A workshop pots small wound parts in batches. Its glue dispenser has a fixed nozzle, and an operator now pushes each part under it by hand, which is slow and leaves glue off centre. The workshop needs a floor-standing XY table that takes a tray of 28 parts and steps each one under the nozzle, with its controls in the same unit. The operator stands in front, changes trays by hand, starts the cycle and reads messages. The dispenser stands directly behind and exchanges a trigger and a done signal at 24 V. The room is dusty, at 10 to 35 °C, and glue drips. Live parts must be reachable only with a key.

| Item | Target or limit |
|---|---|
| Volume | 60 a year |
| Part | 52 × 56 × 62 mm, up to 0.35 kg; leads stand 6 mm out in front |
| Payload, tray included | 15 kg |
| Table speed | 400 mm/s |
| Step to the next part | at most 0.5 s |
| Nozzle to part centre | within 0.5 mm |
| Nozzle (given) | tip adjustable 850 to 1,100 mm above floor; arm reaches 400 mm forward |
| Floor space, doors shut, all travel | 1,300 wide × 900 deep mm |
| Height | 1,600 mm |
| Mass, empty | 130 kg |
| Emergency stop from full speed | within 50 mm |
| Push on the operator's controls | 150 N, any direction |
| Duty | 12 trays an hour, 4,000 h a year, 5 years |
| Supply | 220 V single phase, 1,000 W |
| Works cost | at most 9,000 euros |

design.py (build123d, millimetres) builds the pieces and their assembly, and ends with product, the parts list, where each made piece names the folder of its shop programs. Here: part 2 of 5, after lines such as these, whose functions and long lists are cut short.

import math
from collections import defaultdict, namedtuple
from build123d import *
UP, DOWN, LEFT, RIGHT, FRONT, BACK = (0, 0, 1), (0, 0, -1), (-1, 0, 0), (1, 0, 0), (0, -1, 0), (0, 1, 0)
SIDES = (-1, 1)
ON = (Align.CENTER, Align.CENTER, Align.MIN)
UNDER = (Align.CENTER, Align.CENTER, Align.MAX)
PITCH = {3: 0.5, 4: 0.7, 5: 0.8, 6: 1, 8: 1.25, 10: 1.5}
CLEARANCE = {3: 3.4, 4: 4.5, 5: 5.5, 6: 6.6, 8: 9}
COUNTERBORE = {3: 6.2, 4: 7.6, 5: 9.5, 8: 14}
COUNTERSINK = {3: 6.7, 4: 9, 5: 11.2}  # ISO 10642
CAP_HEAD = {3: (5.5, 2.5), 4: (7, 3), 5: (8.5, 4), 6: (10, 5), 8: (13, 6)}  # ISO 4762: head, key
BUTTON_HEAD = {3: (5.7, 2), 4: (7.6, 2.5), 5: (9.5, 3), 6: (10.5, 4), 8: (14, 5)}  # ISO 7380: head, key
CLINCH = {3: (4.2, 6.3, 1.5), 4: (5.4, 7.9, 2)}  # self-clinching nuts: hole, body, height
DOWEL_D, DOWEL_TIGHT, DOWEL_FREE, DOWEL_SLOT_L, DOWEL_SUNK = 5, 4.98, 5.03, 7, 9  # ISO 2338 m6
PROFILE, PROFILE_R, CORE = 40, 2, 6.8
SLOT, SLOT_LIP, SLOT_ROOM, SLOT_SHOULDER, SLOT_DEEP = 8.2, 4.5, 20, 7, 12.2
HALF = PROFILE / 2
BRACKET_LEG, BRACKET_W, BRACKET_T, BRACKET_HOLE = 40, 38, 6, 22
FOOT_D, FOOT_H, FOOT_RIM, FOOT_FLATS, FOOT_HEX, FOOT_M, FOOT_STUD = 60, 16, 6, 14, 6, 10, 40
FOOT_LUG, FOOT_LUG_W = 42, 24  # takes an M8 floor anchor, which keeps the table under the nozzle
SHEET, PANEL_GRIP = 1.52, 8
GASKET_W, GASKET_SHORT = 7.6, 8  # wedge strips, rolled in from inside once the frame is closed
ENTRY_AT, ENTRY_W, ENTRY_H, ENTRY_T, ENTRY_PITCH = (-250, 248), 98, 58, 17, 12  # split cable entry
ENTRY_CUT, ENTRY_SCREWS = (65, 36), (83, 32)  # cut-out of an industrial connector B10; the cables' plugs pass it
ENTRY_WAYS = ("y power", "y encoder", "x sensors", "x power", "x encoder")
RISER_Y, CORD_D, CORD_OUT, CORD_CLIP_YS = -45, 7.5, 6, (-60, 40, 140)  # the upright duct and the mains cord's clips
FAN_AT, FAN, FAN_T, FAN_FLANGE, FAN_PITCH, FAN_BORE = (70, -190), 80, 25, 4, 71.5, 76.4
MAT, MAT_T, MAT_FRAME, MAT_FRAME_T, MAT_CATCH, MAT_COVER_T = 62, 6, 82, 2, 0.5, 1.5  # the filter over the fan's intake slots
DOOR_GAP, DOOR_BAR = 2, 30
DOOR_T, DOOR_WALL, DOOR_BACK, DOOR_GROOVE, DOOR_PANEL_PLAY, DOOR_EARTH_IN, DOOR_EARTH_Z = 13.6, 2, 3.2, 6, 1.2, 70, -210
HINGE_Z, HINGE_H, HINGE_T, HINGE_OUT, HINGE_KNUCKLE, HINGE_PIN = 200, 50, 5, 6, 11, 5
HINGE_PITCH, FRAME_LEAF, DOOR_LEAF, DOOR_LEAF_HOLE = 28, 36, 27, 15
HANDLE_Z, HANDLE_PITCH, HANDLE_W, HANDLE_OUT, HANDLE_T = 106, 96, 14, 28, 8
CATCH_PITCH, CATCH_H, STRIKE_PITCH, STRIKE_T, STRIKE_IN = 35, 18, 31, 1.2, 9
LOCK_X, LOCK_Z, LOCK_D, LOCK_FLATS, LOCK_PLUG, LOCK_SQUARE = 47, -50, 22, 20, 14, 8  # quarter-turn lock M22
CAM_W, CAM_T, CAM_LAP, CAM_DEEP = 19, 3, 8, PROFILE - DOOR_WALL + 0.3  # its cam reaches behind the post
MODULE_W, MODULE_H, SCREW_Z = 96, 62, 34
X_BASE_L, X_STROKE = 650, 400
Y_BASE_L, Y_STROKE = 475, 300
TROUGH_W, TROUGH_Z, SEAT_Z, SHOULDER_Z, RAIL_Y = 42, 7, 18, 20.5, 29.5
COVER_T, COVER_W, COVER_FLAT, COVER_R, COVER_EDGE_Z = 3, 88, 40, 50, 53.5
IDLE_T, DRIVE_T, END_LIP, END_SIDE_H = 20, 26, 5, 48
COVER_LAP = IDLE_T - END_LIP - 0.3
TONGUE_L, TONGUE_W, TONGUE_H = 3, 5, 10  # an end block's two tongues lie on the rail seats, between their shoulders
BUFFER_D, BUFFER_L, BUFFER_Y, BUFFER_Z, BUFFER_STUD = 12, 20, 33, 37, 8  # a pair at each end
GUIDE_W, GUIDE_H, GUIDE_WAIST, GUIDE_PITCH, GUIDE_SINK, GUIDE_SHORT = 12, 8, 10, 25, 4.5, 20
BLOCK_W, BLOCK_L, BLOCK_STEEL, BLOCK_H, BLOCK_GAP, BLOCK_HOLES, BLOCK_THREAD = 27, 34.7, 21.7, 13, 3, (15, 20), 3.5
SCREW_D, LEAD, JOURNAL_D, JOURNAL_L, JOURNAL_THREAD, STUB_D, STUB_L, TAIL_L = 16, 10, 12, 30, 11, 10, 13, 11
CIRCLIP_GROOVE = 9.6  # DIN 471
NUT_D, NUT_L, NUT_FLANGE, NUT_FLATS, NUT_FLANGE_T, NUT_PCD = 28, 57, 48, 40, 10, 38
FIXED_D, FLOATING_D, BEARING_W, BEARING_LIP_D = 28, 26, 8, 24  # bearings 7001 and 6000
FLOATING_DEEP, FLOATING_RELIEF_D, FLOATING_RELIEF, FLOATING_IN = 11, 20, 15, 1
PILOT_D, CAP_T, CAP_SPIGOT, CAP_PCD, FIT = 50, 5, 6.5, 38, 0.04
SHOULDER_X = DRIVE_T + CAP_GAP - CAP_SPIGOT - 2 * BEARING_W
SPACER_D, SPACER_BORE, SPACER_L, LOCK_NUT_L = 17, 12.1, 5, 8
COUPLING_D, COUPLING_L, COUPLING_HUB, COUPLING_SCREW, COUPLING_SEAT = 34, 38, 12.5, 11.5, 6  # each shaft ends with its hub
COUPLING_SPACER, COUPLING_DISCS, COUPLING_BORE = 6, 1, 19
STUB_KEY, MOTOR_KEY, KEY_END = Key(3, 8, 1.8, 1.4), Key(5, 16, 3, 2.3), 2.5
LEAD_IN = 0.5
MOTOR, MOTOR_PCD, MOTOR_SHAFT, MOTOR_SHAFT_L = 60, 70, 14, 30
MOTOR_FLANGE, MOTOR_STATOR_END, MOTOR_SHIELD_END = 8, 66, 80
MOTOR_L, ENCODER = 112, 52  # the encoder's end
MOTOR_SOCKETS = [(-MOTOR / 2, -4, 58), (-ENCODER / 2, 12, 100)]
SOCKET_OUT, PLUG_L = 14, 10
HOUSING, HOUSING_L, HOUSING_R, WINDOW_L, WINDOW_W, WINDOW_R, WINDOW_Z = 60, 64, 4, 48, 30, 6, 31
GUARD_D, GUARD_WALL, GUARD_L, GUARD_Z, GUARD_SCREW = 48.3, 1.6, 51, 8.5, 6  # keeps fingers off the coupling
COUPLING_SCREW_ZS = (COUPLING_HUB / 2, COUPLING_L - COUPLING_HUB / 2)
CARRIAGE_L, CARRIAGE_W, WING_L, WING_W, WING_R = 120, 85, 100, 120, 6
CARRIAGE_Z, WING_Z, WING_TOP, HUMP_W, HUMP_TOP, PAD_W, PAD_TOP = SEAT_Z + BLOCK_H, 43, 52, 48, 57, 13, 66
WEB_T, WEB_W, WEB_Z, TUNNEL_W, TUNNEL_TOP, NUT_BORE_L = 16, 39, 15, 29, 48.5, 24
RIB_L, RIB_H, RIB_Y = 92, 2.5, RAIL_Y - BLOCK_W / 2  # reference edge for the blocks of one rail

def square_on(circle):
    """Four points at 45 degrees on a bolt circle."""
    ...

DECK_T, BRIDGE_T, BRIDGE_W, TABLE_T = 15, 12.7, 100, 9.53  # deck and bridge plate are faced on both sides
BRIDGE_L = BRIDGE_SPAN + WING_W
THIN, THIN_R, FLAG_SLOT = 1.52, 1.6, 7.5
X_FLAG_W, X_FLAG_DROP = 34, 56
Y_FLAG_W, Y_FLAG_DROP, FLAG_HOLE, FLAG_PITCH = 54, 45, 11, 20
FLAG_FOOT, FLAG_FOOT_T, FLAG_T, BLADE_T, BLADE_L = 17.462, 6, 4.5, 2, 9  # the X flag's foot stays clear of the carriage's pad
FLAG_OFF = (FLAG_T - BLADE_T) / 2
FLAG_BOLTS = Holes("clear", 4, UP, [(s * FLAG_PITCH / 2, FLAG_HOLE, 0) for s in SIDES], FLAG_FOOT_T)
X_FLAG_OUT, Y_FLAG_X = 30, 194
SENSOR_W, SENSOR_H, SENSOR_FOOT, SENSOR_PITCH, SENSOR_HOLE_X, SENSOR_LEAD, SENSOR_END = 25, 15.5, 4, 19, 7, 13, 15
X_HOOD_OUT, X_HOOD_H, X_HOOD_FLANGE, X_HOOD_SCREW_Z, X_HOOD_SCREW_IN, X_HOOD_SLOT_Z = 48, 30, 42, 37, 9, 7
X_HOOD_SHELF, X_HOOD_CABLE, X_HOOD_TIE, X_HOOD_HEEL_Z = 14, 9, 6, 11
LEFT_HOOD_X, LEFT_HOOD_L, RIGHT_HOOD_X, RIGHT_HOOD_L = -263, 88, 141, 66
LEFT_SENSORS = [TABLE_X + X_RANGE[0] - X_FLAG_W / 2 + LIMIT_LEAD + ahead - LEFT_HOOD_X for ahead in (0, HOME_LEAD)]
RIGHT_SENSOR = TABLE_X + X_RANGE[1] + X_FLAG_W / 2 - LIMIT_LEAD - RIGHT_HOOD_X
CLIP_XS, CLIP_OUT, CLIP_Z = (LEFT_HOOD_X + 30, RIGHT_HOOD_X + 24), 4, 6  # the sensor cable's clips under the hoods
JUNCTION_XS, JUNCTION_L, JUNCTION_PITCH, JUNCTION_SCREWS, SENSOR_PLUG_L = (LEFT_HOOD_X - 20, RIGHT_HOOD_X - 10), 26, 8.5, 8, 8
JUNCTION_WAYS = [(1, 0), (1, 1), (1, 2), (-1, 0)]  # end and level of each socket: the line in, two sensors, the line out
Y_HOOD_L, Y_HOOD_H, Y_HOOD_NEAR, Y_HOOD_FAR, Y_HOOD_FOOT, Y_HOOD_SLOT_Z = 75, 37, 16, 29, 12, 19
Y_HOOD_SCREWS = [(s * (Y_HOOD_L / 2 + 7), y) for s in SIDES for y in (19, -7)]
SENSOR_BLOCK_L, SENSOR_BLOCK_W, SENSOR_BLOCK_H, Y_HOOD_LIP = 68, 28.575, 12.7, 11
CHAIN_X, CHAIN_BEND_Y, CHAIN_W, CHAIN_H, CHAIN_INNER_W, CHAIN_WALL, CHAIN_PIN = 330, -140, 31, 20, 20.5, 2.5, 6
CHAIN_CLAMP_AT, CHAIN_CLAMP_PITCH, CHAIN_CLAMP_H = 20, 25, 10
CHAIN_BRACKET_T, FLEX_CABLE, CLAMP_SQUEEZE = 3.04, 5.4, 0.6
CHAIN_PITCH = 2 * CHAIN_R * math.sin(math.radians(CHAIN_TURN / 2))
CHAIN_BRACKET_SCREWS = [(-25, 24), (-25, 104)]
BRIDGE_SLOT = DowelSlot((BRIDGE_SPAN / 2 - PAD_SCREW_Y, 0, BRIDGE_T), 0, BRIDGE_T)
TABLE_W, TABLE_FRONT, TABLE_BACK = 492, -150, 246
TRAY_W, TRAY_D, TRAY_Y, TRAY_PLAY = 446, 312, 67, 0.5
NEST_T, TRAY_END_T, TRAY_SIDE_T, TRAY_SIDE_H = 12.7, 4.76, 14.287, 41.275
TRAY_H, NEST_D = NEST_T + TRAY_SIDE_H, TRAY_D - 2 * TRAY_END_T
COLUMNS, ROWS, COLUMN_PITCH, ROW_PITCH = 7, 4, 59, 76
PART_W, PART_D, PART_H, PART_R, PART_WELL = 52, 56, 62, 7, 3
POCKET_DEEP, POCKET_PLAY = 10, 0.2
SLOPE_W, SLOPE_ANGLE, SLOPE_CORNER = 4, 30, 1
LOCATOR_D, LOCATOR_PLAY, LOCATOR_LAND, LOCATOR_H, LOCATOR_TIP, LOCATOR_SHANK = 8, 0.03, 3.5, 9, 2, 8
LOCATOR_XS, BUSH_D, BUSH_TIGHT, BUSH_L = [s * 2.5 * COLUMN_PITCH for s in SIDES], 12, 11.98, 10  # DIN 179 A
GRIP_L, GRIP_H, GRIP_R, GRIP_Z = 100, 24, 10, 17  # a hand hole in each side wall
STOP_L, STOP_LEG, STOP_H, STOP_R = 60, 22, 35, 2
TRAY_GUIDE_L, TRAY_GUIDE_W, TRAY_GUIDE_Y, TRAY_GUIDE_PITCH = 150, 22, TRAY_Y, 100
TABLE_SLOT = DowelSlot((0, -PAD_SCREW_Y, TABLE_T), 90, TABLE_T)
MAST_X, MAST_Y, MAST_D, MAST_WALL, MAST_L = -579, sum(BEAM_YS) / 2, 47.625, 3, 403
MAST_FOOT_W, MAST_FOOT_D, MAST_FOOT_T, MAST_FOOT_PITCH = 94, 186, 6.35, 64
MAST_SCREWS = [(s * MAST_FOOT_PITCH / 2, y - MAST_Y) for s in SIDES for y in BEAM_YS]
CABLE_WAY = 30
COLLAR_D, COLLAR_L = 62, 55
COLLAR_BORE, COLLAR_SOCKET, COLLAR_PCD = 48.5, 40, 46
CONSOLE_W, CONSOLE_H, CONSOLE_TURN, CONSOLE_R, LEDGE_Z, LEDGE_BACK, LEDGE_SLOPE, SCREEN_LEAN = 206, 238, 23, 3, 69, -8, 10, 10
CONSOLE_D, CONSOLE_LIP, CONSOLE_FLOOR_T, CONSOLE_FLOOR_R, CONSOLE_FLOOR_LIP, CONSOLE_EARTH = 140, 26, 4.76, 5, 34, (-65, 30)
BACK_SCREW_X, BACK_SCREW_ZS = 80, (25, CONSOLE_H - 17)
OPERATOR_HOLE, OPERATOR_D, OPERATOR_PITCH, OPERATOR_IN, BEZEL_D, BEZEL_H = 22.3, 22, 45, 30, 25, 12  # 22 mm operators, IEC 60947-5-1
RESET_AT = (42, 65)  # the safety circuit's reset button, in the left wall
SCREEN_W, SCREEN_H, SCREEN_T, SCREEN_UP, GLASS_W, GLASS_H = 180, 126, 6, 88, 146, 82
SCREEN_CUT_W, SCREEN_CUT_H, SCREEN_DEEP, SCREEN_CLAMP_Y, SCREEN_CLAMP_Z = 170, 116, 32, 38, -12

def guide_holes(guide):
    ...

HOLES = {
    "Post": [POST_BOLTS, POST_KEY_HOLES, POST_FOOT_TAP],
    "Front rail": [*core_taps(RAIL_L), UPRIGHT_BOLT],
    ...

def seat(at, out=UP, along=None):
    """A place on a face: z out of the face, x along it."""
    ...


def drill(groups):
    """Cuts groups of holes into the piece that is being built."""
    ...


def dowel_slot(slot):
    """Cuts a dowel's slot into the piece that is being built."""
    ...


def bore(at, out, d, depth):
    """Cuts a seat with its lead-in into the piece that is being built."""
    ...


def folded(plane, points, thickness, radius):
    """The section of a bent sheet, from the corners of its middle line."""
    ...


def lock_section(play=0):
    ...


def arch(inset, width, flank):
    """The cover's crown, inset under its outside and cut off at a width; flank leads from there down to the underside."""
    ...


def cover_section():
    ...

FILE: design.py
def module_cover(length, holes):
    with BuildPart() as cover:
        extrude(Pos(-COVER_LAP, 0, 0) * cover_section(), amount=length + 2 * COVER_LAP, dir=RIGHT)
        drill(holes)
    return cover.part


def make_x_cover():
    return module_cover(X_BASE_L, HOLES["X cover"])


def make_y_cover():
    return module_cover(Y_BASE_L, HOLES["Y cover"])


def end_outline():
    return arch(0, COVER_W, [(MODULE_W / 2, END_SIDE_H), (MODULE_W / 2, 0)])


def cover_seat_outline():
    return arch(COVER_T, 60, [(MODULE_W / 2 - 2, END_SIDE_H + 3), (MODULE_W / 2, END_SIDE_H), (MODULE_W / 2, 0)])


def tongue_outline():
    with BuildSketch(Plane.YZ) as outline:
        with Locations((0, SEAT_Z + TONGUE_H / 2)), GridLocations(2 * RAIL_Y + GUIDE_W - FIT - TONGUE_W, 0, 2, 1):
            Rectangle(TONGUE_W, TONGUE_H)
        chamfer(outline.vertices(), 2 * LEAD_IN)
    return outline.sketch


def tongues(way):
    """They set the bearing seat on the line of the rails."""
    with BuildPart() as pair:
        extrude(tongue_outline(), amount=TONGUE_L, dir=way)
        chamfer(pair.edges().group_by(Axis((0, 0, 0), way))[-1], LEAD_IN)
    return pair.part


def make_idle_block():
    with BuildPart() as block:
        extrude(Plane.YZ * cover_seat_outline(), amount=IDLE_T - END_LIP, dir=LEFT)
        extrude(Plane.YZ.offset(-IDLE_T) * end_outline(), amount=END_LIP, dir=RIGHT)
        add(tongues(RIGHT))
        bore((0, 0, SCREW_Z), RIGHT, FLOATING_D, FLOATING_DEEP)  # H7, bearing 6000 floats here
        with Locations(seat((0, 0, SCREW_Z), RIGHT)):
            Hole(FLOATING_RELIEF_D / 2, FLOATING_RELIEF)
        drill(HOLES["Idle block"])
    return block.part


def make_drive_block():
    with BuildPart() as block:
        extrude(Plane.YZ * cover_seat_outline(), amount=IDLE_T - END_LIP, dir=RIGHT)
        extrude(Plane.YZ.offset(DRIVE_T) * end_outline(), amount=DRIVE_T - IDLE_T + END_LIP, dir=LEFT)
        add(tongues(LEFT))
        bore((DRIVE_T, 0, SCREW_Z), RIGHT, FIXED_D, DRIVE_T - SHOULDER_X)  # H7, two bearings 7001
        bore((0, 0, SCREW_Z), LEFT, BEARING_LIP_D, DRIVE_T)
        drill(HOLES["Drive block"])
    return block.part


def make_bearing_cap():  # its rim centres the motor housing
    with BuildPart() as cap:
        Cylinder((PILOT_D - FIT) / 2, CAP_T, align=ON)
        Cylinder((FIXED_D - FIT) / 2, CAP_SPIGOT, align=UNDER)
        rims = cap.edges().filter_by(GeomType.CIRCLE).sort_by(Axis.Z)
        chamfer([rims[0], rims[-1]], LEAD_IN)
        Hole(BEARING_LIP_D / 2)
        drill(HOLES["Bearing cap"])
    return cap.part


def make_bearing_spacer():
    with BuildPart() as spacer:
        Cylinder(SPACER_D / 2, SPACER_L, align=ON)
        Hole(SPACER_BORE / 2)
    return spacer.part


def make_motor_housing():
    with BuildPart() as housing:
        with BuildSketch():
            RectangleRounded(HOUSING, HOUSING, HOUSING_R)
        extrude(amount=HOUSING_L)
        bore((0, 0, HOUSING_L), UP, PILOT_D, HOUSING_L)  # H7, the pilot of a 60 mm servo flange
        bore((0, 0, 0), DOWN, PILOT_D, LEAD_IN)
        with BuildSketch(Plane.XZ):  # window to the coupling's screws
            with Locations((0, WINDOW_Z)):
                RectangleRounded(WINDOW_W, WINDOW_L, WINDOW_R)
        extrude(amount=-HOUSING, mode=Mode.SUBTRACT)
        drill(HOLES["Motor housing"])
    return housing.part


def make_coupling_guard():
    with BuildPart() as guard:
        Cylinder(GUARD_D / 2, GUARD_L, align=ON)
        Hole(GUARD_D / 2 - GUARD_WALL)
        drill(HOLES["Coupling guard"])
    return guard.part


def wing_outline():
    with BuildSketch() as outline:
        Rectangle(CARRIAGE_L, CARRIAGE_W)
        Rectangle(WING_L, WING_W)
        fillet([v for v in outline.vertices() if abs(v.X) < CARRIAGE_L / 2 - 1 and abs(v.Y) < WING_W / 2 - 1], WING_R)
    return outline.sketch


def make_carriage():
    with BuildPart() as carriage:
        extrude(Plane.XY.offset(WING_Z) * wing_outline(), amount=PAD_TOP - WING_Z)
        with Locations((0, 0, WING_TOP)):  # the cover passes between the pads
            Box(CARRIAGE_L, WING_W - 2 * PAD_W, PAD_TOP, align=ON, mode=Mode.SUBTRACT)
        with Locations((0, 0, CARRIAGE_Z)):
            Box(CARRIAGE_L, CARRIAGE_W, WING_Z - CARRIAGE_Z, align=ON)
            Box(CARRIAGE_L, HUMP_W, HUMP_TOP - CARRIAGE_Z, align=ON)
        with BuildSketch(Plane.XY.offset(TUNNEL_TOP)):  # tunnel for the screw and the nut's body
            with Locations((-WEB_T, 0)):
                RectangleRounded(CARRIAGE_L, TUNNEL_W, WING_R)
        extrude(amount=-TUNNEL_TOP, mode=Mode.SUBTRACT)
        with Locations(((CARRIAGE_L - WEB_T) / 2, 0, WEB_Z)):
            Box(WEB_T, WEB_W, CARRIAGE_Z - WEB_Z, align=ON)
        with Locations((-CARRIAGE_L / 2, RIB_Y, CARRIAGE_Z)):
            Box(RIB_L, RIB_Y - TUNNEL_W / 2, RIB_H, align=(Align.MIN, Align.MAX, Align.MAX))
        bore((CARRIAGE_L / 2, 0, SCREW_Z), RIGHT, NUT_D, NUT_BORE_L)  # H7, ball nut 16 x 10
        drill(HOLES["Carriage"])
    return carriage.part


def make_bridge_plate():
    with BuildPart() as plate:
        Box(BRIDGE_L, BRIDGE_W, BRIDGE_T, align=ON)
        fillet(plate.edges().filter_by(Axis.Z), 2)
        drill(HOLES["Bridge plate"])
        dowel_slot(BRIDGE_SLOT)
    return plate.part


def make_chain_bracket():
    with BuildPart() as bracket:
        with BuildSketch() as outline:
            Polygon((-18, -12), (18, -12), (18, 38), (-8, 62), (-8, 112), (-31, 112), (-31, 12), (-18, 0), align=None)
            fillet(outline.vertices(), 2)
            with Locations(*CHAIN_BRACKET_SCREWS):
                Circle(CLEARANCE[4] / 2, mode=Mode.SUBTRACT)
        extrude(amount=CHAIN_BRACKET_T)
        drill(HOLES["Chain bracket"])
    return bracket.part


# ---------------------------------------------------------------- Sensor hoods and flags

def flag(width, drop):
    """A foot, a stiff leg, and a short blade that passes through the sensors."""
    with BuildPart() as vane:
        with BuildSketch(Plane.YZ), Locations((-BLADE_T / 2, 0)):
            for thickness, length in ((FLAG_FOOT, FLAG_FOOT_T), (FLAG_T, drop - BLADE_L), (BLADE_T, drop)):
                Rectangle(thickness, length, align=(Align.MIN, Align.MAX))
        extrude(amount=width / 2, both=True)
        drill([FLAG_BOLTS])
    return vane.part


def make_x_flag():
    return flag(X_FLAG_W, X_FLAG_DROP)


def make_y_flag():
    return flag(Y_FLAG_W, Y_FLAG_DROP)


def x_hood(length, sensors, open_end):
    """Hangs on the module's wall at y = 0; the sensors stand on its shelf and the flag runs in its slot."""
    mid, bend = THIN / 2, THIN + THIN_R
    top, front, end = X_HOOD_H - mid, mid - X_HOOD_OUT, length / 2 - mid
    with BuildPart() as hood:
        extrude(folded(Plane.YZ, [(-mid, X_HOOD_FLANGE), (-mid, top), (front, top), (front, mid), (-X_HOOD_SHELF, mid)], THIN, THIN_R), amount=length / 2 - bend - 1, both=True)
        extrude(folded(Plane.XZ.offset(X_HOOD_CABLE), [(-end, 0), (-end, top), (end, top), (end, 0)], THIN, THIN_R), amount=X_HOOD_OUT - X_HOOD_CABLE - bend - 1, dir=FRONT)
        with Locations(*[(s * end, 0, X_HOOD_HEEL_Z) for s in SIDES]):  # heels that bear on the module's wall
            Box(THIN, X_HOOD_CABLE, X_HOOD_H - X_HOOD_HEEL_Z - 2 * bend, align=(Align.CENTER, Align.MAX, Align.MIN))
        with Locations((open_end * X_HOOD_TIE, FLAG_OFF - X_FLAG_OUT, X_HOOD_SLOT_Z)):
            Box(length, FLAG_SLOT, X_HOOD_H, align=ON, mode=Mode.SUBTRACT)
        with Locations(*[(x + SENSOR_HOLE_X, s * SENSOR_PITCH / 2 - X_FLAG_OUT) for x in sensors for s in SIDES]):
            Hole(CLEARANCE[3] / 2)  # through the roof too, for the key
        with Locations(*[seat((s * (length / 2 - X_HOOD_SCREW_IN), 0, X_HOOD_SCREW_Z), BACK) for s in SIDES]):
            Hole(CLEARANCE[3] / 2, THIN)
    return hood.part


def make_left_hood():
    return x_hood(LEFT_HOOD_L, LEFT_SENSORS, 1)


def make_right_hood():
    return x_hood(RIGHT_HOOD_L, [RIGHT_SENSOR], -1)


def make_y_hood():
    """Stands on the deck; the flag runs along x through its slot."""
    mid, bend = THIN / 2, THIN + THIN_R
    top, end, toe = Y_HOOD_H - mid, Y_HOOD_L / 2 - mid, Y_HOOD_L / 2 + Y_HOOD_FOOT
    with BuildPart() as hood:
        extrude(folded(Plane.XZ.offset(Y_HOOD_NEAR - bend - 1), [(-toe, mid), (-end, mid), (-end, top), (end, top), (end, mid), (toe, mid)], THIN, THIN_R), amount=Y_HOOD_NEAR + Y_HOOD_FAR - 2 * (bend + 1), dir=BACK)
        near, far = mid - Y_HOOD_NEAR, Y_HOOD_FAR - mid
        extrude(folded(Plane.YZ, [(near, Y_HOOD_H - Y_HOOD_LIP), (near, top), (far, top), (far, 1)], THIN, THIN_R), amount=Y_HOOD_L / 2 - bend - 1, both=True)
        with Locations((0, FLAG_OFF, Y_HOOD_SLOT_Z)):
            Box(Y_HOOD_L, FLAG_SLOT, Y_HOOD_H, align=ON, mode=Mode.SUBTRACT)
        with Locations((end, FLAG_OFF, 0)):  # at the rear the slot runs right down
            Box(Y_HOOD_L, FLAG_SLOT, Y_HOOD_H, align=ON, mode=Mode.SUBTRACT)
        with Locations(*Y_HOOD_SCREWS):
            Hole(CLEARANCE[3] / 2)
    return hood.part


def make_sensor_block():
    with BuildPart() as block:
        Box(SENSOR_BLOCK_L, SENSOR_BLOCK_W, SENSOR_BLOCK_H, align=ON)
        drill(HOLES["Sensor block"])
    return block.part


# ---------------------------------------------------------------- Table and tray

def make_table_plate():
    with BuildPart() as plate:
        with BuildSketch(), Locations((0, (TABLE_FRONT + TABLE_BACK) / 2)):
            RectangleRounded(TABLE_W, TABLE_BACK - TABLE_FRONT, 2)
        extrude(amount=TABLE_T)
        drill(HOLES["Table plate"])
        dowel_slot(TABLE_SLOT)
    return plate.part


def slope(plane, top, out=0):
    """The section of a lead-in for the tray: a vee whose tip lies out in front of the face at x = 0."""
    half = SLOPE_W + out
    with BuildSketch(plane) as section:
        Polygon((-out, top - half / math.tan(math.radians(SLOPE_ANGLE))), (SLOPE_W, top), (-out - half, top), align=None)
    return section.sketch


def make_corner_stop():
    with BuildPart() as stop:
        with BuildSketch():
            with Locations((STOP_LEG, STOP_LEG)):
                RectangleRounded(STOP_L, STOP_L, STOP_R, align=Align.MAX)
            Rectangle(STOP_L, STOP_L, align=Align.MAX, mode=Mode.SUBTRACT)
        extrude(amount=STOP_H)
        extrude(slope(Plane.XZ.offset(SLOPE_CORNER), STOP_H, SLOPE_CORNER), amount=STOP_L, dir=FRONT, mode=Mode.SUBTRACT)
        extrude(slope(Plane.YZ.offset(-SLOPE_CORNER), STOP_H, SLOPE_CORNER), amount=STOP_L, dir=LEFT, mode=Mode.SUBTRACT)
        with Locations((-SLOPE_CORNER, -SLOPE_CORNER, STOP_H)):
            Cone(0, SLOPE_W + SLOPE_CORNER, (SLOPE_W + SLOPE_CORNER) / math.tan(math.radians(SLOPE_ANGLE)), align=UNDER, mode=Mode.SUBTRACT)
        drill(HOLES["Corner stop"])
    return stop.part


def make_tray_guide():
    with BuildPart() as guide:
        with BuildSketch() as outline:
            Rectangle(TRAY_GUIDE_W, TRAY_GUIDE_L, align=(Align.MIN, Align.CENTER))
            chamfer(outline.vertices().group_by(Axis.X)[0], 12)
        extrude(amount=TABLE_T)
        extrude(slope(Plane.XZ, TABLE_T), amount=TRAY_GUIDE_L / 2, both=True, mode=Mode.SUBTRACT)
        drill(HOLES["Tray guide"])
    return guide.part


def make_nest_plate():
    with BuildPart() as plate:
        Box(TRAY_W, NEST_D, NEST_T, align=ON)
        with BuildSketch(Plane.XY.offset(NEST_T)), GridLocations(COLUMN_PITCH, ROW_PITCH, COLUMNS, ROWS):
            RectangleRounded(PART_W + 2 * POCKET_PLAY, PART_D + 2 * POCKET_PLAY, PART_R)
        extrude(amount=-POCKET_DEEP, mode=Mode.SUBTRACT)
        drill(HOLES["Nest plate"])
    return plate.part


def grip_outline():
    with BuildSketch(Plane.YZ) as outline, Locations((0, GRIP_Z)):
        RectangleRounded(GRIP_L, GRIP_H, GRIP_R)
    return outline.sketch


def make_tray_side():
    with BuildPart() as wall:
        Box(TRAY_SIDE_T, NEST_D, TRAY_SIDE_H, align=ON)
        extrude(grip_outline(), amount=TRAY_SIDE_T, both=True, mode=Mode.SUBTRACT)
        drill(HOLES["Tray side"])
    return wall.part


def make_tray_end():
    with BuildPart() as wall:
        Box(TRAY_W, TRAY_H, TRAY_END_T, align=(Align.CENTER, Align.MIN, Align.MIN))
        drill(HOLES["Tray end"])
    return wall.part


# ---------------------------------------------------------------- Console

def make_post_foot():
    with BuildPart() as foot:
        with BuildSketch():
            RectangleRounded(MAST_FOOT_W, MAST_FOOT_D, 3)
            Circle(CABLE_WAY / 2, mode=Mode.SUBTRACT)
            with Locations(*MAST_SCREWS):
                Circle(CLEARANCE[8] / 2, mode=Mode.SUBTRACT)
        extrude(amount=MAST_FOOT_T)
    return foot.part


def make_console_post():
    with BuildPart() as tube:
        Cylinder(MAST_D / 2, MAST_L, align=ON)
        Hole(MAST_D / 2 - MAST_WALL)
    return tube.part


def make_collar():
    with BuildPart() as collar:
        Cylinder(COLLAR_D / 2, COLLAR_L, align=ON)
        chamfer(collar.edges().filter_by(GeomType.CIRCLE), LEAD_IN)
        bore((0, 0, 0), DOWN, COLLAR_BORE, COLLAR_SOCKET)
        Hole(CABLE_WAY / 2)
        drill(HOLES["Collar"])
    return collar.part


def console_line(inset):
    """Front, ledge, screen face and top in side view, inset from the outside."""
    knee = LEDGE_Z + (LEDGE_BACK + CONSOLE_D / 2) * math.tan(math.radians(LEDGE_SLOPE))
    brow = LEDGE_BACK + (CONSOLE_H - knee) * math.tan(math.radians(SCREEN_LEAN))
    corners = [(-CONSOLE_D / 2, 0), (-CONSOLE_D / 2, LEDGE_Z), (LEDGE_BACK, knee), (brow, CONSOLE_H), (CONSOLE_D / 2, CONSOLE_H)]
    halves = [math.radians(slope) / 2 for slope in (90, 90, LEDGE_SLOPE, 90 - SCREEN_LEAN, 0, -90)]
    return [(y + inset * math.sin(a + b) / math.cos(a - b), z - inset * math.cos(a + b) / math.cos(a - b)) for (y, z), a, b in zip(corners, halves, halves[1:])]


SCREEN_SEAT = Pos(0, *console_line(0)[2]) * Rot(90 - SCREEN_LEAN, 0, 0) * Pos(0, SCREEN_UP, 0)
OPERATOR_SEATS = [Pos(0, -CONSOLE_D / 2, LEDGE_Z) * Rot(LEDGE_SLOPE, 0, 0) * Pos((k - 1.5) * OPERATOR_PITCH, OPERATOR_IN, 0) for k in range(4)]
RESET_SEAT = seat((-CONSOLE_W / 2, *RESET_AT), LEFT, BACK)
LOW_BACK_SEATS, TOP_BACK_SEATS = ([seat((s * BACK_SCREW_X, CONSOLE_D / 2, z), BACK) for s in SIDES] for z in BACK_SCREW_ZS)


def make_console_shell():
    line = console_line(SHEET / 2)
    with BuildPart() as shell:
        extrude(folded(Plane.YZ, [*line, (line[-1][0], CONSOLE_H - CONSOLE_LIP)], SHEET, CONSOLE_R), amount=CONSOLE_W / 2, both=True)
        with Locations(SCREEN_SEAT):
            Box(SCREEN_CUT_W, SCREEN_CUT_H, 4 * SHEET, mode=Mode.SUBTRACT)
        with Locations(*OPERATOR_SEATS):
            Hole(OPERATOR_HOLE / 2, 2 * SHEET)
        with Locations(*TOP_BACK_SEATS):
            Hole(CLINCH[4][0] / 2, 2 * SHEET)
    return shell.part


def make_console_side():
    line = console_line(SHEET)
    with BuildPart() as side:
        with BuildSketch() as outline:
            Polygon(*reversed([*line, (line[-1][0], 0)]), align=None)
            for corner, radius in zip(line[1:], (CONSOLE_R, CONSOLE_R + SHEET, CONSOLE_R, CONSOLE_R)):
                fillet(outline.vertices().sort_by_distance((*corner, 0))[0], radius)
            with Locations((line[-1][0], 0)):  # reaches the back cover below the shell's lip
                Rectangle(SHEET, CONSOLE_H - CONSOLE_LIP - 0.5, align=Align.MIN)
        extrude(amount=SHEET)
    return side.part


def make_console_reset_side():
    with BuildPart() as side:
        add(make_console_side())
        with Locations(RESET_AT):
            Hole(OPERATOR_HOLE / 2)
    return side.part


def make_console_floor():
    mid = CONSOLE_FLOOR_T / 2
    line = [(SHEET - CONSOLE_D / 2, mid), (CONSOLE_D / 2 - mid, mid), (CONSOLE_D / 2 - mid, CONSOLE_FLOOR_LIP)]
    with BuildPart() as floor:
        extrude(folded(Plane.YZ, line, CONSOLE_FLOOR_T, CONSOLE_FLOOR_R), amount=CONSOLE_W / 2 - SHEET, both=True)
        Hole(CABLE_WAY / 2)
        with Locations(*square_on(COLLAR_PCD)):
            Hole(CLEARANCE[5] / 2)
        with Locations(*LOW_BACK_SEATS):
            Hole(CLINCH[4][0] / 2, 2 * CONSOLE_FLOOR_T)
    return floor.part


def make_console_back():
    with BuildPart() as back:
        with BuildSketch():
            RectangleRounded(CONSOLE_W, CONSOLE_H - 4, 3)
            with Locations(*[(s * BACK_SCREW_X, z - CONSOLE_H / 2) for s in SIDES for z in BACK_SCREW_ZS]):
                Circle(CLEARANCE[4] / 2, mode=Mode.SUBTRACT)
        extrude(amount=SHEET)
    return back.part


# ---------------------------------------------------------------- Bought fasteners

def hexagon(flats, z=0):
    with BuildSketch(Plane.XY.offset(z)) as outline:
        RegularPolygon(flats / 2, 6, major_radius=False)
    return outline.sketch


def make_cap_screw(size, length):
    head, key = CAP_HEAD[size]
    with BuildPart() as screw:
        Cylinder(head / 2, size, align=ON)
        chamfer(screw.edges().sort_by(Axis.Z)[-1], size / 10)
        Cylinder(size / 2, length, align=UNDER)
        extrude(hexagon(key, size), amount=-0.55 * size, mode=Mode.SUBTRACT)
    return screw.part


def make_button_screw(size, length):
    (head, key), high = BUTTON_HEAD[size], 0.55 * size
    with BuildPart() as screw:
        with BuildSketch(Plane.XZ):
            with BuildLine():
                Polyline((0.6 * key, high), (0, high), (0, -length), (size / 2, -length), (size / 2, 0), (head / 2, 0), (head / 2, 0.15 * high))
                RadiusArc((0.6 * key, high), (head / 2, 0.15 * high), 0.6 * head)
            make_face()
        revolve(axis=Axis.Z)
        extrude(hexagon(key, high), amount=-0.6 * high, mode=Mode.SUBTRACT)
    return screw.part


def make_countersunk_screw(size, length):
    with BuildPart() as screw:
        Cone(size / 2, COUNTERSINK[size] / 2, (COUNTERSINK[size] - size) / 2, align=UNDER)
        Cylinder(size / 2, length, align=UNDER)
        extrude(hexagon(BUTTON_HEAD[size][1]), amount=-0.44 * size, mode=Mode.SUBTRACT)
    return screw.part


def make_pin_screw(size, length, plain=make_button_screw):
    """A pin in its socket keeps common hex keys out."""
    with BuildPart() as screw:
        add(plain(size, length))
        Cylinder(size / 8, screw.part.bounding_box().max.Z - 0.3, align=ON)
    return screw.part


def make_nut(size, flats, height):
    with BuildPart() as nut:
        extrude(hexagon(flats), amount=height)
        Hole(size / 2)
    return nut.part


def make_ring(inside, outside, height):
    """A washer, or one ring of a bearing with the room of its balls."""
    with BuildPart() as ring:
        Cylinder(outside / 2, height, align=ON)
        Hole(inside / 2)
    return ring.part


def make_dowel(length):
    with BuildPart() as pin:
        Cylinder(DOWEL_D / 2, length, align=ON)
        chamfer(pin.edges().filter_by(GeomType.CIRCLE), LEAD_IN)
    return pin.part


def make_locating_pin():
    radius = (LOCATOR_D - LOCATOR_PLAY) / 2
    with BuildPart() as pin:
        Cylinder(DOWEL_D / 2, LOCATOR_SHANK, align=UNDER)
        chamfer(pin.edges().sort_by(Axis.Z)[0], LEAD_IN)
        Cylinder(radius, LOCATOR_LAND, align=ON)
        with Locations((0, 0, LOCATOR_LAND)):
            Cone(radius, LOCATOR_TIP / 2, LOCATOR_H - LOCATOR_LAND, align=ON)
    return pin.part


def make_diamond_pin():
    """Relieved along x, toward the round pin."""
    with BuildPart() as pin:
        add(make_locating_pin())
        with BuildSketch():
            Circle(LOCATOR_D)
            Polygon((0.4 * LOCATOR_D, 0), (0, 0.75 * LOCATOR_D), (-0.4 * LOCATOR_D, 0), (0, -0.75 * LOCATOR_D), align=None, mode=Mode.SUBTRACT)
        extrude(amount=LOCATOR_H, mode=Mode.SUBTRACT)
    return pin.part


def make_locating_bush():
    with BuildPart() as bush:
        Cylinder(BUSH_D / 2, BUSH_L, align=ON)
        chamfer(bush.edges().sort_by(Axis.Z)[-1], LEAD_IN)
        bore((0, 0, 0), DOWN, LOCATOR_D, BUSH_L)
    return bush.part


def make_standoff(size, flats, length):
    with BuildPart() as post:
        extrude(hexagon(flats), amount=length)
        Cylinder(size / 2, 2 * size, align=UNDER)
        with Locations((0, 0, length)):
            Hole(size / 2, 2.5 * size)
    return post.part


def make_set_screw():
    with BuildPart() as screw:
        Cylinder(2, GUARD_SCREW, align=UNDER)
        chamfer(screw.edges().sort_by(Axis.Z)[0], LEAD_IN)
        extrude(hexagon(2), amount=-2.3, mode=Mode.SUBTRACT)
    return screw.part


def make_earth_stud():
    with BuildPart() as stud:
        Cylinder(3.25, 1, align=ON)
        Cylinder(2.5, 12, align=ON)
    return stud.part


def make_clinch_nut(size):
    hole, body, height = CLINCH[size]
    with BuildPart() as nut:
        Cylinder(body / 2, height, align=ON)
        Cylinder(hole / 2, 0.9, align=UNDER)
        Hole(size / 2)
    return nut.part


def slot_nut(size, length, width, thickness, rib):
    """Its leaf spring, drawn as fitted, bears on the slot's floor and keeps it where it is put."""
    end, floor = length / 2, SLOT_LIP - SLOT_DEEP
    with BuildPart() as nut:
        Box(length, width, thickness, align=UNDER)
        chamfer(nut.edges().filter_by(Axis.X).group_by(Axis.Z)[0], 2.5)
        Box(length, 7.8, rib, align=ON)
        Hole(size / 2)
        with BuildSketch(Plane.XZ):
            Polygon((end, -3), (end, -3.7), (end + 4, floor), (end + 6, floor), (end + 6, floor + 0.5), (end + 4.2, floor + 0.5), align=None)
        extrude(amount=2.5, both=True)
    return nut.part


def make_hammer_nut(size):
    return slot_nut(size, 7.8, 19, 5, 2.2)


def make_slot_nut():
    return slot_nut(8, 22, 13.5, 6.4, 1.2)


# ---------------------------------------------------------------- Bought cabinet fittings

def make_corner_bracket():
    with BuildPart() as bracket:
        with BuildSketch(Plane.XZ):
            Polygon((0, 0), (BRACKET_LEG, 0), (BRACKET_LEG, BRACKET_T), (BRACKET_T, BRACKET_LEG), (0, BRACKET_LEG), align=None)
        extrude(amount=BRACKET_W / 2, both=True)
        with Locations((BRACKET_T, 0, BRACKET_T)):
            Box(BRACKET_LEG, BRACKET_W - 8, BRACKET_LEG, align=(Align.MIN, Align.CENTER, Align.MIN), mode=Mode.SUBTRACT)
        with Locations(seat((BRACKET_HOLE, 0, 0)), seat((0, 0, BRACKET_HOLE), RIGHT)):
            Hole(CLEARANCE[8] / 2)
    return bracket.part


def make_slot_strip(length):
    edge = SLOT / 2
    leg = [(edge, -0.3), (edge, -SLOT_LIP), (edge + 0.4, -SLOT_LIP), (edge - 0.3, -SLOT_LIP - 1.2), (edge - 0.8, -SLOT_LIP - 1.2), (edge - 0.8, -1.3)]
    with BuildPart() as strip:
        with BuildSketch(Plane.YZ):
            Polygon(*reversed(leg), *[(-y, z) for y, z in leg], align=None)
        extrude(amount=length)
    return strip.part


def make_panel_gasket(length):
    """Drawn free: it lies on the panel at y = 0, the slot's lip squeezes it, and its barb snaps behind the lip."""
    with BuildPart() as gasket:
        with BuildSketch(Plane.YZ):
            Polygon((0, 0), (0, -PANEL_GRIP), (GASKET_W - 2, -PANEL_GRIP), (GASKET_W + 0.4, -SLOT_LIP), (GASKET_W, -SLOT_LIP), (GASKET_W, 0), align=None)
        extrude(amount=(length - GASKET_SHORT) / 2, both=True)
    return gasket.part


def make_end_cap():
    with BuildPart() as cap:
        with BuildSketch():
            RectangleRounded(PROFILE, PROFILE, PROFILE_R)
        extrude(amount=3)
        Cylinder(CORE / 2 + 0.04, 10, align=UNDER)  # a ribbed peg, drawn as crushed in the core
    return cap.part

def make_foot_stud():
    with BuildPart() as stud:
        with Locations((0, 0, 3 - FOOT_H)):
            Cylinder(FOOT_M / 2, FOOT_STUD + FOOT_H - 3, align=ON)
        chamfer(stud.edges().sort_by(Axis.Z)[-1], 0.6 * PITCH[FOOT_M])
        extrude(hexagon(FOOT_FLATS), amount=-FOOT_HEX)
    return stud.part


def make_foot_base():
    with BuildPart() as base:
        with BuildSketch(Plane.XY.offset(-FOOT_H)):
            Circle(FOOT_D / 2)
            SlotCenterPoint((FOOT_LUG / 2, 0), (FOOT_LUG, 0), FOOT_LUG_W)
            with Locations((FOOT_LUG, 0)):
                Circle(CLEARANCE[8] / 2, mode=Mode.SUBTRACT)
        extrude(amount=FOOT_RIM)
        with Locations((0, 0, FOOT_RIM - FOOT_H)):
            Cone(FOOT_D / 2 - 2, FOOT_FLATS, FOOT_H - FOOT_HEX - FOOT_RIM, align=ON)
        Hole(FOOT_M / 2, FOOT_H - 3)
    return base.part


def hinge_leaf(reach, hole):
    """A leaf with a knuckle of full height; the pin stands on the origin."""
    with BuildPart() as leaf:
        with BuildSketch(Plane.XZ.offset(-HINGE_OUT)):
            with Locations((reach / 2, 0)):
                RectangleRounded(abs(reach) - 2, HINGE_H, 2)
            with Locations(*[(hole, s * HINGE_PITCH / 2) for s in SIDES]):
                Circle(CLEARANCE[5] / 2, mode=Mode.SUBTRACT)
        extrude(amount=HINGE_T)
        Cylinder(HINGE_KNUCKLE / 2, HINGE_H)
    return leaf.part


def make_hinge_frame_leaf():
    with BuildPart() as leaf:
        add(hinge_leaf(FRAME_LEAF, HALF + DOOR_GAP / 2))
        Cylinder(HINGE_KNUCKLE / 2 + 1, HINGE_H / 2 + 0.1, mode=Mode.SUBTRACT)
        Cylinder(HINGE_PIN / 2, HINGE_H + 2)
    return leaf.part


def make_hinge_door_leaf():
    with BuildPart() as leaf:
        add(hinge_leaf(-DOOR_LEAF, -DOOR_LEAF_HOLE))
        with Locations(*[(0, 0, s * HINGE_H / 2) for s in SIDES]):
            Cylinder(HINGE_KNUCKLE / 2 + 1, HINGE_H / 2, mode=Mode.SUBTRACT)
        Hole(HINGE_PIN / 2 + 0.05)
    return leaf.part


def make_door_handle():
    with BuildPart() as handle:
        with BuildSketch(Plane.XZ):
            RectangleRounded(HANDLE_PITCH + HANDLE_T, 2 * HANDLE_OUT, 18)
            RectangleRounded(HANDLE_PITCH - HANDLE_T, 2 * HANDLE_OUT - 12, 12, mode=Mode.SUBTRACT)
        extrude(amount=HANDLE_W / 2, both=True)
        fillet(handle.faces().filter_by(Axis.Y).edges(), 2)
        split(bisect_by=Plane.XY)
        with GridLocations(HANDLE_PITCH, 0, 2, 1):
            Hole(2, 10)
    return handle.part


def make_magnetic_catch():
    face = HALF - DOOR_T - STRIKE_T
    with BuildPart() as catch:
        with BuildSketch():
            RectangleRounded(CATCH_PITCH + 11, 11, 3)
        extrude(amount=3)
        with Locations((0, face - 8, 0)):
            Box(24, 14, CATCH_H, align=ON)
        with Locations(*[(0, face, DOOR_GAP + STRIKE_IN + s * 3.5) for s in SIDES]):  # poles
            Box(20, 2, 2, align=(Align.CENTER, Align.MAX, Align.CENTER))
        with GridLocations(CATCH_PITCH, 0, 2, 1):
            Hole(CLEARANCE[4] / 2)
    return catch.part


def make_catch_strike():
    with BuildPart() as strike:
        with BuildSketch():
            RectangleRounded(40, 12, 2)
            with GridLocations(STRIKE_PITCH, 0, 2, 1):
                Circle(CLEARANCE[3] / 2, mode=Mode.SUBTRACT)
        extrude(amount=STRIKE_T)
    return strike.part


def make_door_lock():
    with BuildPart() as housing:
        Cylinder(14, 4, align=ON)
        chamfer(housing.edges().sort_by(Axis.Z)[-1], 2)
        extrude(lock_section(), amount=0.3 - CAM_DEEP)
        with Locations((0, 0, 4)):
            CounterBoreHole(LOCK_PLUG / 2 + 0.05, LOCK_PLUG / 2 + 1.6, 14)
    return housing.part


def make_lock_insert():
    with BuildPart() as insert:
        with Locations((0, 0, -10)):
            Cylinder(LOCK_PLUG / 2, CAM_DEEP - 10, align=UNDER)
            Cylinder(LOCK_PLUG / 2 + 1.5, 4, align=ON)
        with BuildSketch(Plane.XY.offset(-6)):  # for the key
            RegularPolygon(5, 3)
        extrude(amount=9)
        with Locations(seat((0, 0, 0.3 - CAM_DEEP - CAM_T), DOWN)):
            Box(LOCK_SQUARE, LOCK_SQUARE, CAM_T, align=UNDER)
            Hole(3, 15)
    return insert.part


def make_lock_cam():
    reach = LOCK_X + DOOR_GAP + CAM_LAP
    with BuildPart() as cam:
        with BuildSketch(Plane.XY.offset(-CAM_DEEP)):
            with Locations((CAM_W / 2, 0)):
                RectangleRounded(reach + CAM_W / 2, CAM_W, 4, align=(Align.MAX, Align.CENTER))
            Rectangle(LOCK_SQUARE + 0.1, LOCK_SQUARE + 0.1, mode=Mode.SUBTRACT)
        extrude(amount=-CAM_T)
    return cam.part


# ---------------------------------------------------------------- Bought guides and drives

def guide_section(play=0):
    wide, waist = GUIDE_W / 2 + play, GUIDE_WAIST / 2 + play
    flank = [(wide, 0), (wide, 3.6), (waist, 4.6), (waist, 5.4), (wide, 6.4), (wide, GUIDE_H + play)]
    with BuildSketch(Plane.YZ) as section:
        Polygon(*flank, *[(-y, z) for y, z in reversed(flank)], align=None)
    return section.sketch


def make_guide_rail(length):
    with BuildPart() as rail:
        extrude(guide_section(), amount=length / 2, both=True)
        with Locations(*[(x, 0, GUIDE_H) for x in guide_holes(length)]):
            CounterBoreHole(1.75, 3, GUIDE_SINK)
    return rail.part


def make_guide_block():
    with BuildPart() as block:
        with Locations((0, 0, BLOCK_GAP)):
            Box(BLOCK_STEEL, BLOCK_W, BLOCK_H - BLOCK_GAP, align=ON)
            Box(BLOCK_L, BLOCK_W - 0.8, BLOCK_H - BLOCK_GAP - 0.5, align=ON)  # end caps and wipers
        extrude(guide_section(0.05), amount=BLOCK_L, both=True, mode=Mode.SUBTRACT)
        with Locations((0, 0, BLOCK_H)), GridLocations(*BLOCK_HOLES, 2, 2):
            Hole(1.5, BLOCK_THREAD)
    return block.part


def screw_thread(base):
    return base + SHOULDER_X + FLOATING_IN


def make_key(key):
    with BuildPart() as part:
        with BuildSketch():
            SlotOverall(key.length, key.size)
        extrude(amount=key.size)
    return part.part


def key_seat(key, shaft, end):
    """The floor of a keyway on a shaft's -x side, near its end at z = end."""
    return seat((key.shaft - shaft / 2, 0, end - math.copysign(KEY_END + key.length / 2, end)), LEFT, UP)


STUB_KEY_SEAT, MOTOR_KEY_SEAT = key_seat(STUB_KEY, STUB_D, JOURNAL_L + STUB_L), key_seat(MOTOR_KEY, MOTOR_SHAFT, -MOTOR_SHAFT_L)


def make_ball_screw(base):
    """The fixed bearings' shoulder is at z = 0, the motor toward +z."""
    thread = screw_thread(base)
    with BuildPart() as screw:
        Cylinder(SCREW_D / 2, thread, align=UNDER)
        chamfer(screw.edges().filter_by(GeomType.CIRCLE), 0.8)
        Cylinder(JOURNAL_D / 2, JOURNAL_L, align=ON)
        Cylinder(STUB_D / 2, JOURNAL_L + STUB_L, align=ON)
        Cylinder(STUB_D / 2, thread + TAIL_L, align=UNDER)
        ends = screw.edges().filter_by(GeomType.CIRCLE).sort_by(Axis.Z)
        chamfer([ends[0], ends[-1]], LEAD_IN)
        with BuildSketch(Plane.XY.offset(-thread - BEARING_W)):
            Circle(STUB_D)
            Circle(CIRCLIP_GROOVE / 2, mode=Mode.SUBTRACT)
        extrude(amount=-1.1, mode=Mode.SUBTRACT)
        add(STUB_KEY_SEAT * make_key(STUB_KEY), mode=Mode.SUBTRACT)
    return screw.part


def make_ball_nut():
    with BuildPart() as nut:
        with BuildSketch():
            Circle(NUT_FLANGE / 2)
            Rectangle(NUT_FLANGE, NUT_FLATS, mode=Mode.INTERSECT)
            with Locations(*square_on(NUT_PCD), *[(s * NUT_PCD / 2, 0) for s in SIDES]):
                Circle(CLEARANCE[5] / 2, mode=Mode.SUBTRACT)
        extrude(amount=NUT_FLANGE_T)
        Cylinder((NUT_D - FIT) / 2, NUT_L - NUT_FLANGE_T, align=UNDER)
        chamfer(nut.edges().sort_by(Axis.Z)[0], 0.8)
        Hole(SCREW_D / 2 + 0.03)
    return nut.part


def make_circlip():
    with BuildPart() as ring:
        with BuildSketch():
            with Locations((0, 0.4)):
                Circle(6.3)
            with Locations(*[(s * 2.7, -5.6) for s in SIDES]):
                Circle(1.6)
                Circle(0.75, mode=Mode.SUBTRACT)
            Circle(CIRCLIP_GROOVE / 2, mode=Mode.SUBTRACT)
            Rectangle(2.4, STUB_D, align=(Align.CENTER, Align.MAX), mode=Mode.SUBTRACT)
        extrude(amount=1)
    return ring.part


def make_coupling():
    between = COUPLING_L - 2 * COUPLING_HUB
    with BuildPart() as coupling:
        Cylinder(COUPLING_BORE / 2 + 2, COUPLING_L, align=ON)
        with Locations((0, 0, COUPLING_L / 2)):
            Cylinder(COUPLING_D / 2, COUPLING_SPACER)
            with Locations(*[(0, 0, s * (between + COUPLING_SPACER) / 4) for s in SIDES]):  # two disc packs
                Cylinder(COUPLING_D / 2 - 0.5, COUPLING_DISCS)
            Cylinder(COUPLING_BORE / 2, between, mode=Mode.SUBTRACT)
        with Locations(*[(0, 0, z) for z in COUPLING_SCREW_ZS]):
            Cylinder(COUPLING_D / 2, COUPLING_HUB)
            Box(COUPLING_D, 1.5, COUPLING_HUB + 2, align=(Align.MIN, Align.CENTER, Align.CENTER), mode=Mode.SUBTRACT)
            with Locations(seat((COUPLING_SCREW, COUPLING_SEAT, 0), BACK)):
                Cylinder(COUNTERBORE[4] / 2, COUPLING_D, align=ON, mode=Mode.SUBTRACT)
                Hole(CLEARANCE[4] / 2, COUPLING_SEAT)
                Hole(2)
        Hole(STUB_D / 2)
        with Locations((0, 0, COUPLING_L)):
            Hole(MOTOR_SHAFT / 2, COUPLING_HUB)
        for key, bore, start in ((STUB_KEY, STUB_D, 0), (MOTOR_KEY, MOTOR_SHAFT, COUPLING_L - COUPLING_HUB)):
            with BuildSketch(Plane.XY.offset(start)):
                Rectangle(bore / 2 + key.hub, key.size, align=(Align.MAX, Align.CENTER))
            extrude(amount=COUPLING_HUB, mode=Mode.SUBTRACT)
    return coupling.part


def motor_section(z):
    """The square body, its corners cleared for the flange screws."""
    with BuildSketch(Plane.XY.offset(z)) as section:
        Rectangle(MOTOR, MOTOR)
        with GridLocations(MOTOR, MOTOR, 2, 2):
            RectangleRounded(21, 21, 5, mode=Mode.SUBTRACT)
        fillet([v for v in section.vertices() if max(abs(v.X), abs(v.Y)) > MOTOR / 2 - 1], 2)
    return section.sketch


def motor_socket(at):
    """Adds a keyed socket that faces the flange."""
    with Locations(at):
        Box(SOCKET_OUT, 14, 12, align=(Align.MAX, Align.CENTER, Align.CENTER))
        with Locations((5 - SOCKET_OUT, 0, -6)):
            Box(6, 9, 5, align=ON, mode=Mode.SUBTRACT)
        with Locations((-SOCKET_OUT, 0, -2)):  # notch for the plug's latch
            Box(1.4, 5, 2.5, align=ON, mode=Mode.SUBTRACT)


def make_motor_flange():
    with BuildPart() as flange:
        with BuildSketch():
            RectangleRounded(MOTOR, MOTOR, 5)
            with Locations(*square_on(MOTOR_PCD)):
                Circle(CLEARANCE[5] / 2, mode=Mode.SUBTRACT)
        extrude(amount=MOTOR_FLANGE)
        Cylinder((PILOT_D - FIT) / 2, 3, align=UNDER)
        Hole(MOTOR_SHAFT / 2 + 0.05)
    return flange.part


def make_motor_stator():
    with BuildPart() as stator:
        extrude(motor_section(MOTOR_FLANGE), amount=MOTOR_STATOR_END - MOTOR_FLANGE)
        Hole(15.5)
        motor_socket(MOTOR_SOCKETS[0])
    return stator.part


def make_motor_shield():
    with BuildPart() as shield:
        extrude(motor_section(MOTOR_STATOR_END), amount=MOTOR_SHIELD_END - MOTOR_STATOR_END)
        Cylinder(MOTOR_SHAFT / 2 + 0.05, MOTOR_L, align=ON, mode=Mode.SUBTRACT)
    return shield.part


def make_motor_encoder():
    with BuildPart() as encoder:
        with BuildSketch(Plane.XY.offset(MOTOR_SHIELD_END)):
            RectangleRounded(ENCODER, ENCODER, 16)
        extrude(amount=MOTOR_L - MOTOR_SHIELD_END)
        fillet(encoder.edges().group_by(Axis.Z)[-1], 3)
        Cylinder(20, MOTOR_SHIELD_END + 18, align=ON, mode=Mode.SUBTRACT)
        motor_socket(MOTOR_SOCKETS[1])
    return encoder.part


def make_motor_rotor():
    with BuildPart() as rotor:
        with Locations((0, 0, -MOTOR_SHAFT_L)):
            Cylinder(MOTOR_SHAFT / 2, MOTOR_SHAFT_L + MOTOR_SHIELD_END + 12, align=ON)
        chamfer(rotor.edges().sort_by(Axis.Z)[0], LEAD_IN)
        add(MOTOR_KEY_SEAT * make_key(MOTOR_KEY), mode=Mode.SUBTRACT)
        with Locations((0, 0, MOTOR_FLANGE + 4)):  # magnets
            Cylinder(15, MOTOR_STATOR_END - MOTOR_FLANGE - 8, align=ON)
        with Locations((0, 0, MOTOR_SHIELD_END + 10)):  # code disc
            Cylinder(18, 1)
    return rotor.part


def make_motor_plug():
    with BuildPart() as plug:
        Box(10, 13, PLUG_L, align=UNDER)
        fillet(plug.edges().filter_by(Axis.Z), 2)
        Box(6, 9, 5, align=ON)
        with Locations((-5, 0, 0)):
            Box(1.2, 5, 7, align=UNDER, mode=Mode.SUBTRACT)
        with BuildSketch(Plane.XZ):  # latch
            Polygon((-6, -PLUG_L), (-5, -PLUG_L), (-5, 4), (-4.4, 4), (-5, 6), (-6, 6), align=None)
        extrude(amount=2, both=True)
    return plug.part


def make_buffer():
    with BuildPart() as buffer:
        Cylinder(BUFFER_D / 2, BUFFER_L, align=ON)
        fillet(buffer.edges().sort_by(Axis.Z)[-1], 2)
        Cylinder(2, BUFFER_STUD, align=UNDER)
    return buffer.part


# ---------------------------------------------------------------- Bought cable chain

def chain_cheeks(outer, way):
    """The two cheeks round a pivot on the origin, reaching along x that way: outer ones have holes, inner ones pins."""
    inside = CHAIN_INNER_W / 2 + (CHAIN_WALL + 0.2 if outer else 0)
    outside = CHAIN_W / 2 if outer else inside + CHAIN_WALL
    with BuildPart() as cheeks:
        with BuildSketch(Plane.XZ.offset(inside)):
            Circle(CHAIN_H / 2)
            with Locations((way * (CHAIN_PITCH - 6) / 2, 0)):
                Rectangle(CHAIN_PITCH - 6, CHAIN_H)
            with Locations((way * CHAIN_PITCH, 0)):
                Circle(CHAIN_H / 2 + 0.3, mode=Mode.SUBTRACT)
        extrude(amount=outside - inside)
        with BuildSketch(Plane.XZ.offset(inside)):
            Circle(CHAIN_PIN / 2 - (0 if outer else 0.1))
        extrude(amount=CHAIN_W / 2 - inside, mode=Mode.SUBTRACT if outer else Mode.ADD)
        mirror(about=Plane.XZ)
    return cheeks.part


def chain_rungs(x):
    """Adds the two rungs that tie a link's cheeks together."""
    with Locations(*[(x, 0, s * (CHAIN_H - CHAIN_WALL) / 2) for s in SIDES]):
        Box(6, CHAIN_W, CHAIN_WALL)
        Box(12, CHAIN_INNER_W - 0.6, CHAIN_WALL)


def make_chain_link():
    with BuildPart() as link:
        add(chain_cheeks(True, 1))
        add(Pos(CHAIN_PITCH, 0, 0) * chain_cheeks(False, -1))
        chain_rungs(CHAIN_PITCH / 2)
    return link.part


def chain_end(outer):
    with BuildPart() as end:
        add(chain_cheeks(outer, 1))
        chain_rungs(CHAIN_PITCH / 2)
        with Locations((CHAIN_PITCH / 2, 0, -CHAIN_H / 2)):  # tongue for the screws and the cable clamp
            Box(CHAIN_CLAMP_AT + 5 - CHAIN_PITCH / 2, CHAIN_W, CHAIN_WALL, align=(Align.MIN, Align.CENTER, Align.MIN))
        with Locations(*[(CHAIN_CLAMP_AT, s * CHAIN_CLAMP_PITCH / 2) for s in SIDES]):
            Hole(CLEARANCE[3] / 2)
    return end.part


def make_chain_fixed_end():
    return chain_end(False)


def make_chain_moving_end():
    return chain_end(True)


def make_cable_clamp():
    with BuildPart() as clamp:
        Box(6, CHAIN_W, CHAIN_CLAMP_H, align=ON)
        Box(6, 19.5, FLEX_CABLE - CLAMP_SQUEEZE, align=ON, mode=Mode.SUBTRACT)
        with GridLocations(0, CHAIN_CLAMP_PITCH, 1, 2):
            Hole(CLEARANCE[3] / 2)
    return clamp.part


# ---------------------------------------------------------------- Bought electrics

def make_slot_sensor():
    with BuildPart() as sensor:
        Box(6, 13, SENSOR_H, align=ON)
        with Locations((0, 0, SENSOR_H)):
            Box(6, 5, 9, align=UNDER, mode=Mode.SUBTRACT)
        Box(SENSOR_END, 10, 6, align=(Align.MIN, Align.CENTER, Align.MIN))
        with Locations((SENSOR_HOLE_X, 0, 0)):
            Box(8, SENSOR_W, SENSOR_FOOT, align=ON)
            with GridLocations(0, SENSOR_PITCH, 1, 2):
                Hole(1.6)
    return sensor.part


def cable_clip(d, out):
    with BuildPart() as clip:
        with BuildSketch(Plane.YZ):
            Rectangle(2 * d, out - d / 2 - 0.1, align=(Align.CENTER, Align.MIN))
            with Locations((0, out)):
                Circle(d / 2 + 1)
                Circle(d / 2, mode=Mode.SUBTRACT)
                Rectangle(0.75 * d, d, align=(Align.CENTER, Align.MIN), mode=Mode.SUBTRACT)
        extrude(amount=d, both=True)
    return clip.part


def make_cable_clip():
    return cable_clip(FLEX_CABLE, CLIP_OUT)


def make_cord_clip():
    return cable_clip(CORD_D, CORD_OUT)


JUNCTION_SOCKETS = [seat((end * JUNCTION_L / 2, level * JUNCTION_PITCH, CLIP_OUT), (-end, 0, 0), UP) for end, level in JUNCTION_WAYS]


def make_sensor_junction():
    with BuildPart() as block:
        with Locations((0, JUNCTION_PITCH)):
            Box(JUNCTION_L, 3 * JUNCTION_PITCH, 2 * CLIP_OUT, align=ON)
        with GridLocations(JUNCTION_SCREWS, 0, 2, 1):
            Hole(CLEARANCE[3] / 2)
        with Locations(*JUNCTION_SOCKETS):
            Box(4, 5, 5, align=ON, mode=Mode.SUBTRACT)
            with Locations((CLIP_OUT, 0, 3)):  # notch for the plug's latch
                Box(1.4, 4, 2.5, align=ON, mode=Mode.SUBTRACT)
    return block.part


def make_sensor_plug():
    with BuildPart() as plug:
        Box(7, 7.5, SENSOR_PLUG_L, align=UNDER)
        Box(4, 5, 5, align=ON)
        with BuildSketch(Plane.XZ), Locations((CLIP_OUT, 0)):  # latch
            Polygon((-0.5, -SENSOR_PLUG_L), (0.8, -SENSOR_PLUG_L), (0.8, 5), (0, 5), (-0.5, 3), (0, 3), (0, 2 - SENSOR_PLUG_L), (-0.5, 2 - SENSOR_PLUG_L), align=None)
        extrude(amount=1.5, both=True)
    return plug.part


def make_grommet(hole, inside, length):
    """A flanged rubber sleeve, drawn free: the hole squeezes its wall by a tenth."""
    with BuildPart() as grommet:
        Cylinder(hole / 2 + 2.5, 2, align=ON)
        Cylinder(hole / 2 + 0.35, length, align=UNDER)
        chamfer(grommet.edges().sort_by(Axis.Z)[0], 0.8)
        Hole(inside / 2)
    return grommet.part


def make_cable_gland():
    with BuildPart() as gland:
        Cylinder(9, 23, align=ON)
        fillet(gland.edges().sort_by(Axis.Z)[-1], 4)
        extrude(hexagon(19), amount=5)
        extrude(hexagon(19, 9), amount=8)
        Cylinder(8, 8, align=UNDER)
        Hole(4)
    return gland.part


def make_cable_entry():
    """One of two halves that close round the cables."""
    with BuildPart() as half:
        with BuildSketch():
            RectangleRounded(ENTRY_W, ENTRY_H, 4)
            with GridLocations(ENTRY_PITCH, 0, len(ENTRY_WAYS), 1):
                Circle(FLEX_CABLE / 2, mode=Mode.SUBTRACT)  # its rubber lining is drawn with it
            with GridLocations(*ENTRY_SCREWS, 2, 2):
                Circle(CLEARANCE[4] / 2, mode=Mode.SUBTRACT)
        extrude(amount=ENTRY_T)
        split(bisect_by=Plane.XZ)
    return half.part


def make_dispenser_plug():
    with BuildPart() as plug:
        Cylinder(7.5, 40, align=UNDER)
        chamfer(plug.edges().sort_by(Axis.Z)[-1], 3)
        Cylinder(6, 50, align=UNDER)
        with Locations(seat((0, 0, -50), DOWN)):
            Hole(4.2, 8)
    return plug.part


def make_mains_plug():
    with BuildPart() as plug:
        Box(40, 36, 24, align=(Align.MAX, Align.CENTER, Align.CENTER))
        fillet(plug.edges().filter_by(Axis.X), 8)
        with Locations((-40, 0, 6), *[(-40, s * 7, -4) for s in SIDES]):
            Box(18, 1.5, 6.3, align=(Align.MAX, Align.CENTER, Align.CENTER))
    return plug.part


def make_fan_frame():
    with BuildPart() as frame:
        with BuildSketch():
            RectangleRounded(FAN, FAN, 4)
            Circle(FAN_BORE / 2, mode=Mode.SUBTRACT)
            with GridLocations(FAN_PITCH, FAN_PITCH, 2, 2):
                Circle(2.15, mode=Mode.SUBTRACT)
        extrude(amount=FAN_T)
        with BuildSketch(Plane.XY.offset(FAN_FLANGE)):  # open corners between the flanges
            Rectangle(FAN, FAN)
            Circle(FAN_BORE / 2 + 1.2, mode=Mode.SUBTRACT)
        extrude(amount=FAN_T - 2 * FAN_FLANGE, mode=Mode.SUBTRACT)
        with BuildSketch(Plane.XY.offset(FAN_T)):  # struts and motor plate
            Rectangle(FAN, 4)
            Rectangle(4, FAN)
            Circle(17)
        extrude(amount=-3)
    return frame.part


def make_fan_rotor():
    with BuildPart() as rotor:
        with Locations((0, 0, FAN_T / 2)):
            Cylinder(17, FAN_T - 6)
            with PolarLocations(25, 7):
                Box(22, 20, 1.2, rotation=(45, 0, 0))
    return rotor.part


def make_filter_frame():
    """Lies round the mat, under the fan's screws; its upper edge stands out for the cover's catch."""
    with BuildPart() as frame:
        Box(MAT_FRAME, MAT_FRAME, MAT_FRAME_T, align=ON)
        with Locations((0, 0, MAT_FRAME_T / 2)):
            Box(MAT_FRAME + 2 * MAT_CATCH, MAT_FRAME + 2 * MAT_CATCH, MAT_FRAME_T / 2, align=ON)
        Box(MAT, MAT, MAT_FRAME_T, align=ON, mode=Mode.SUBTRACT)
        with GridLocations(FAN_PITCH, FAN_PITCH, 2, 2):
            Hole(CLEARANCE[4] / 2)
    return frame.part


def make_filter_mat():
    with BuildPart() as mat:
        Box(MAT, MAT, MAT_T, align=ON)
    return mat.part
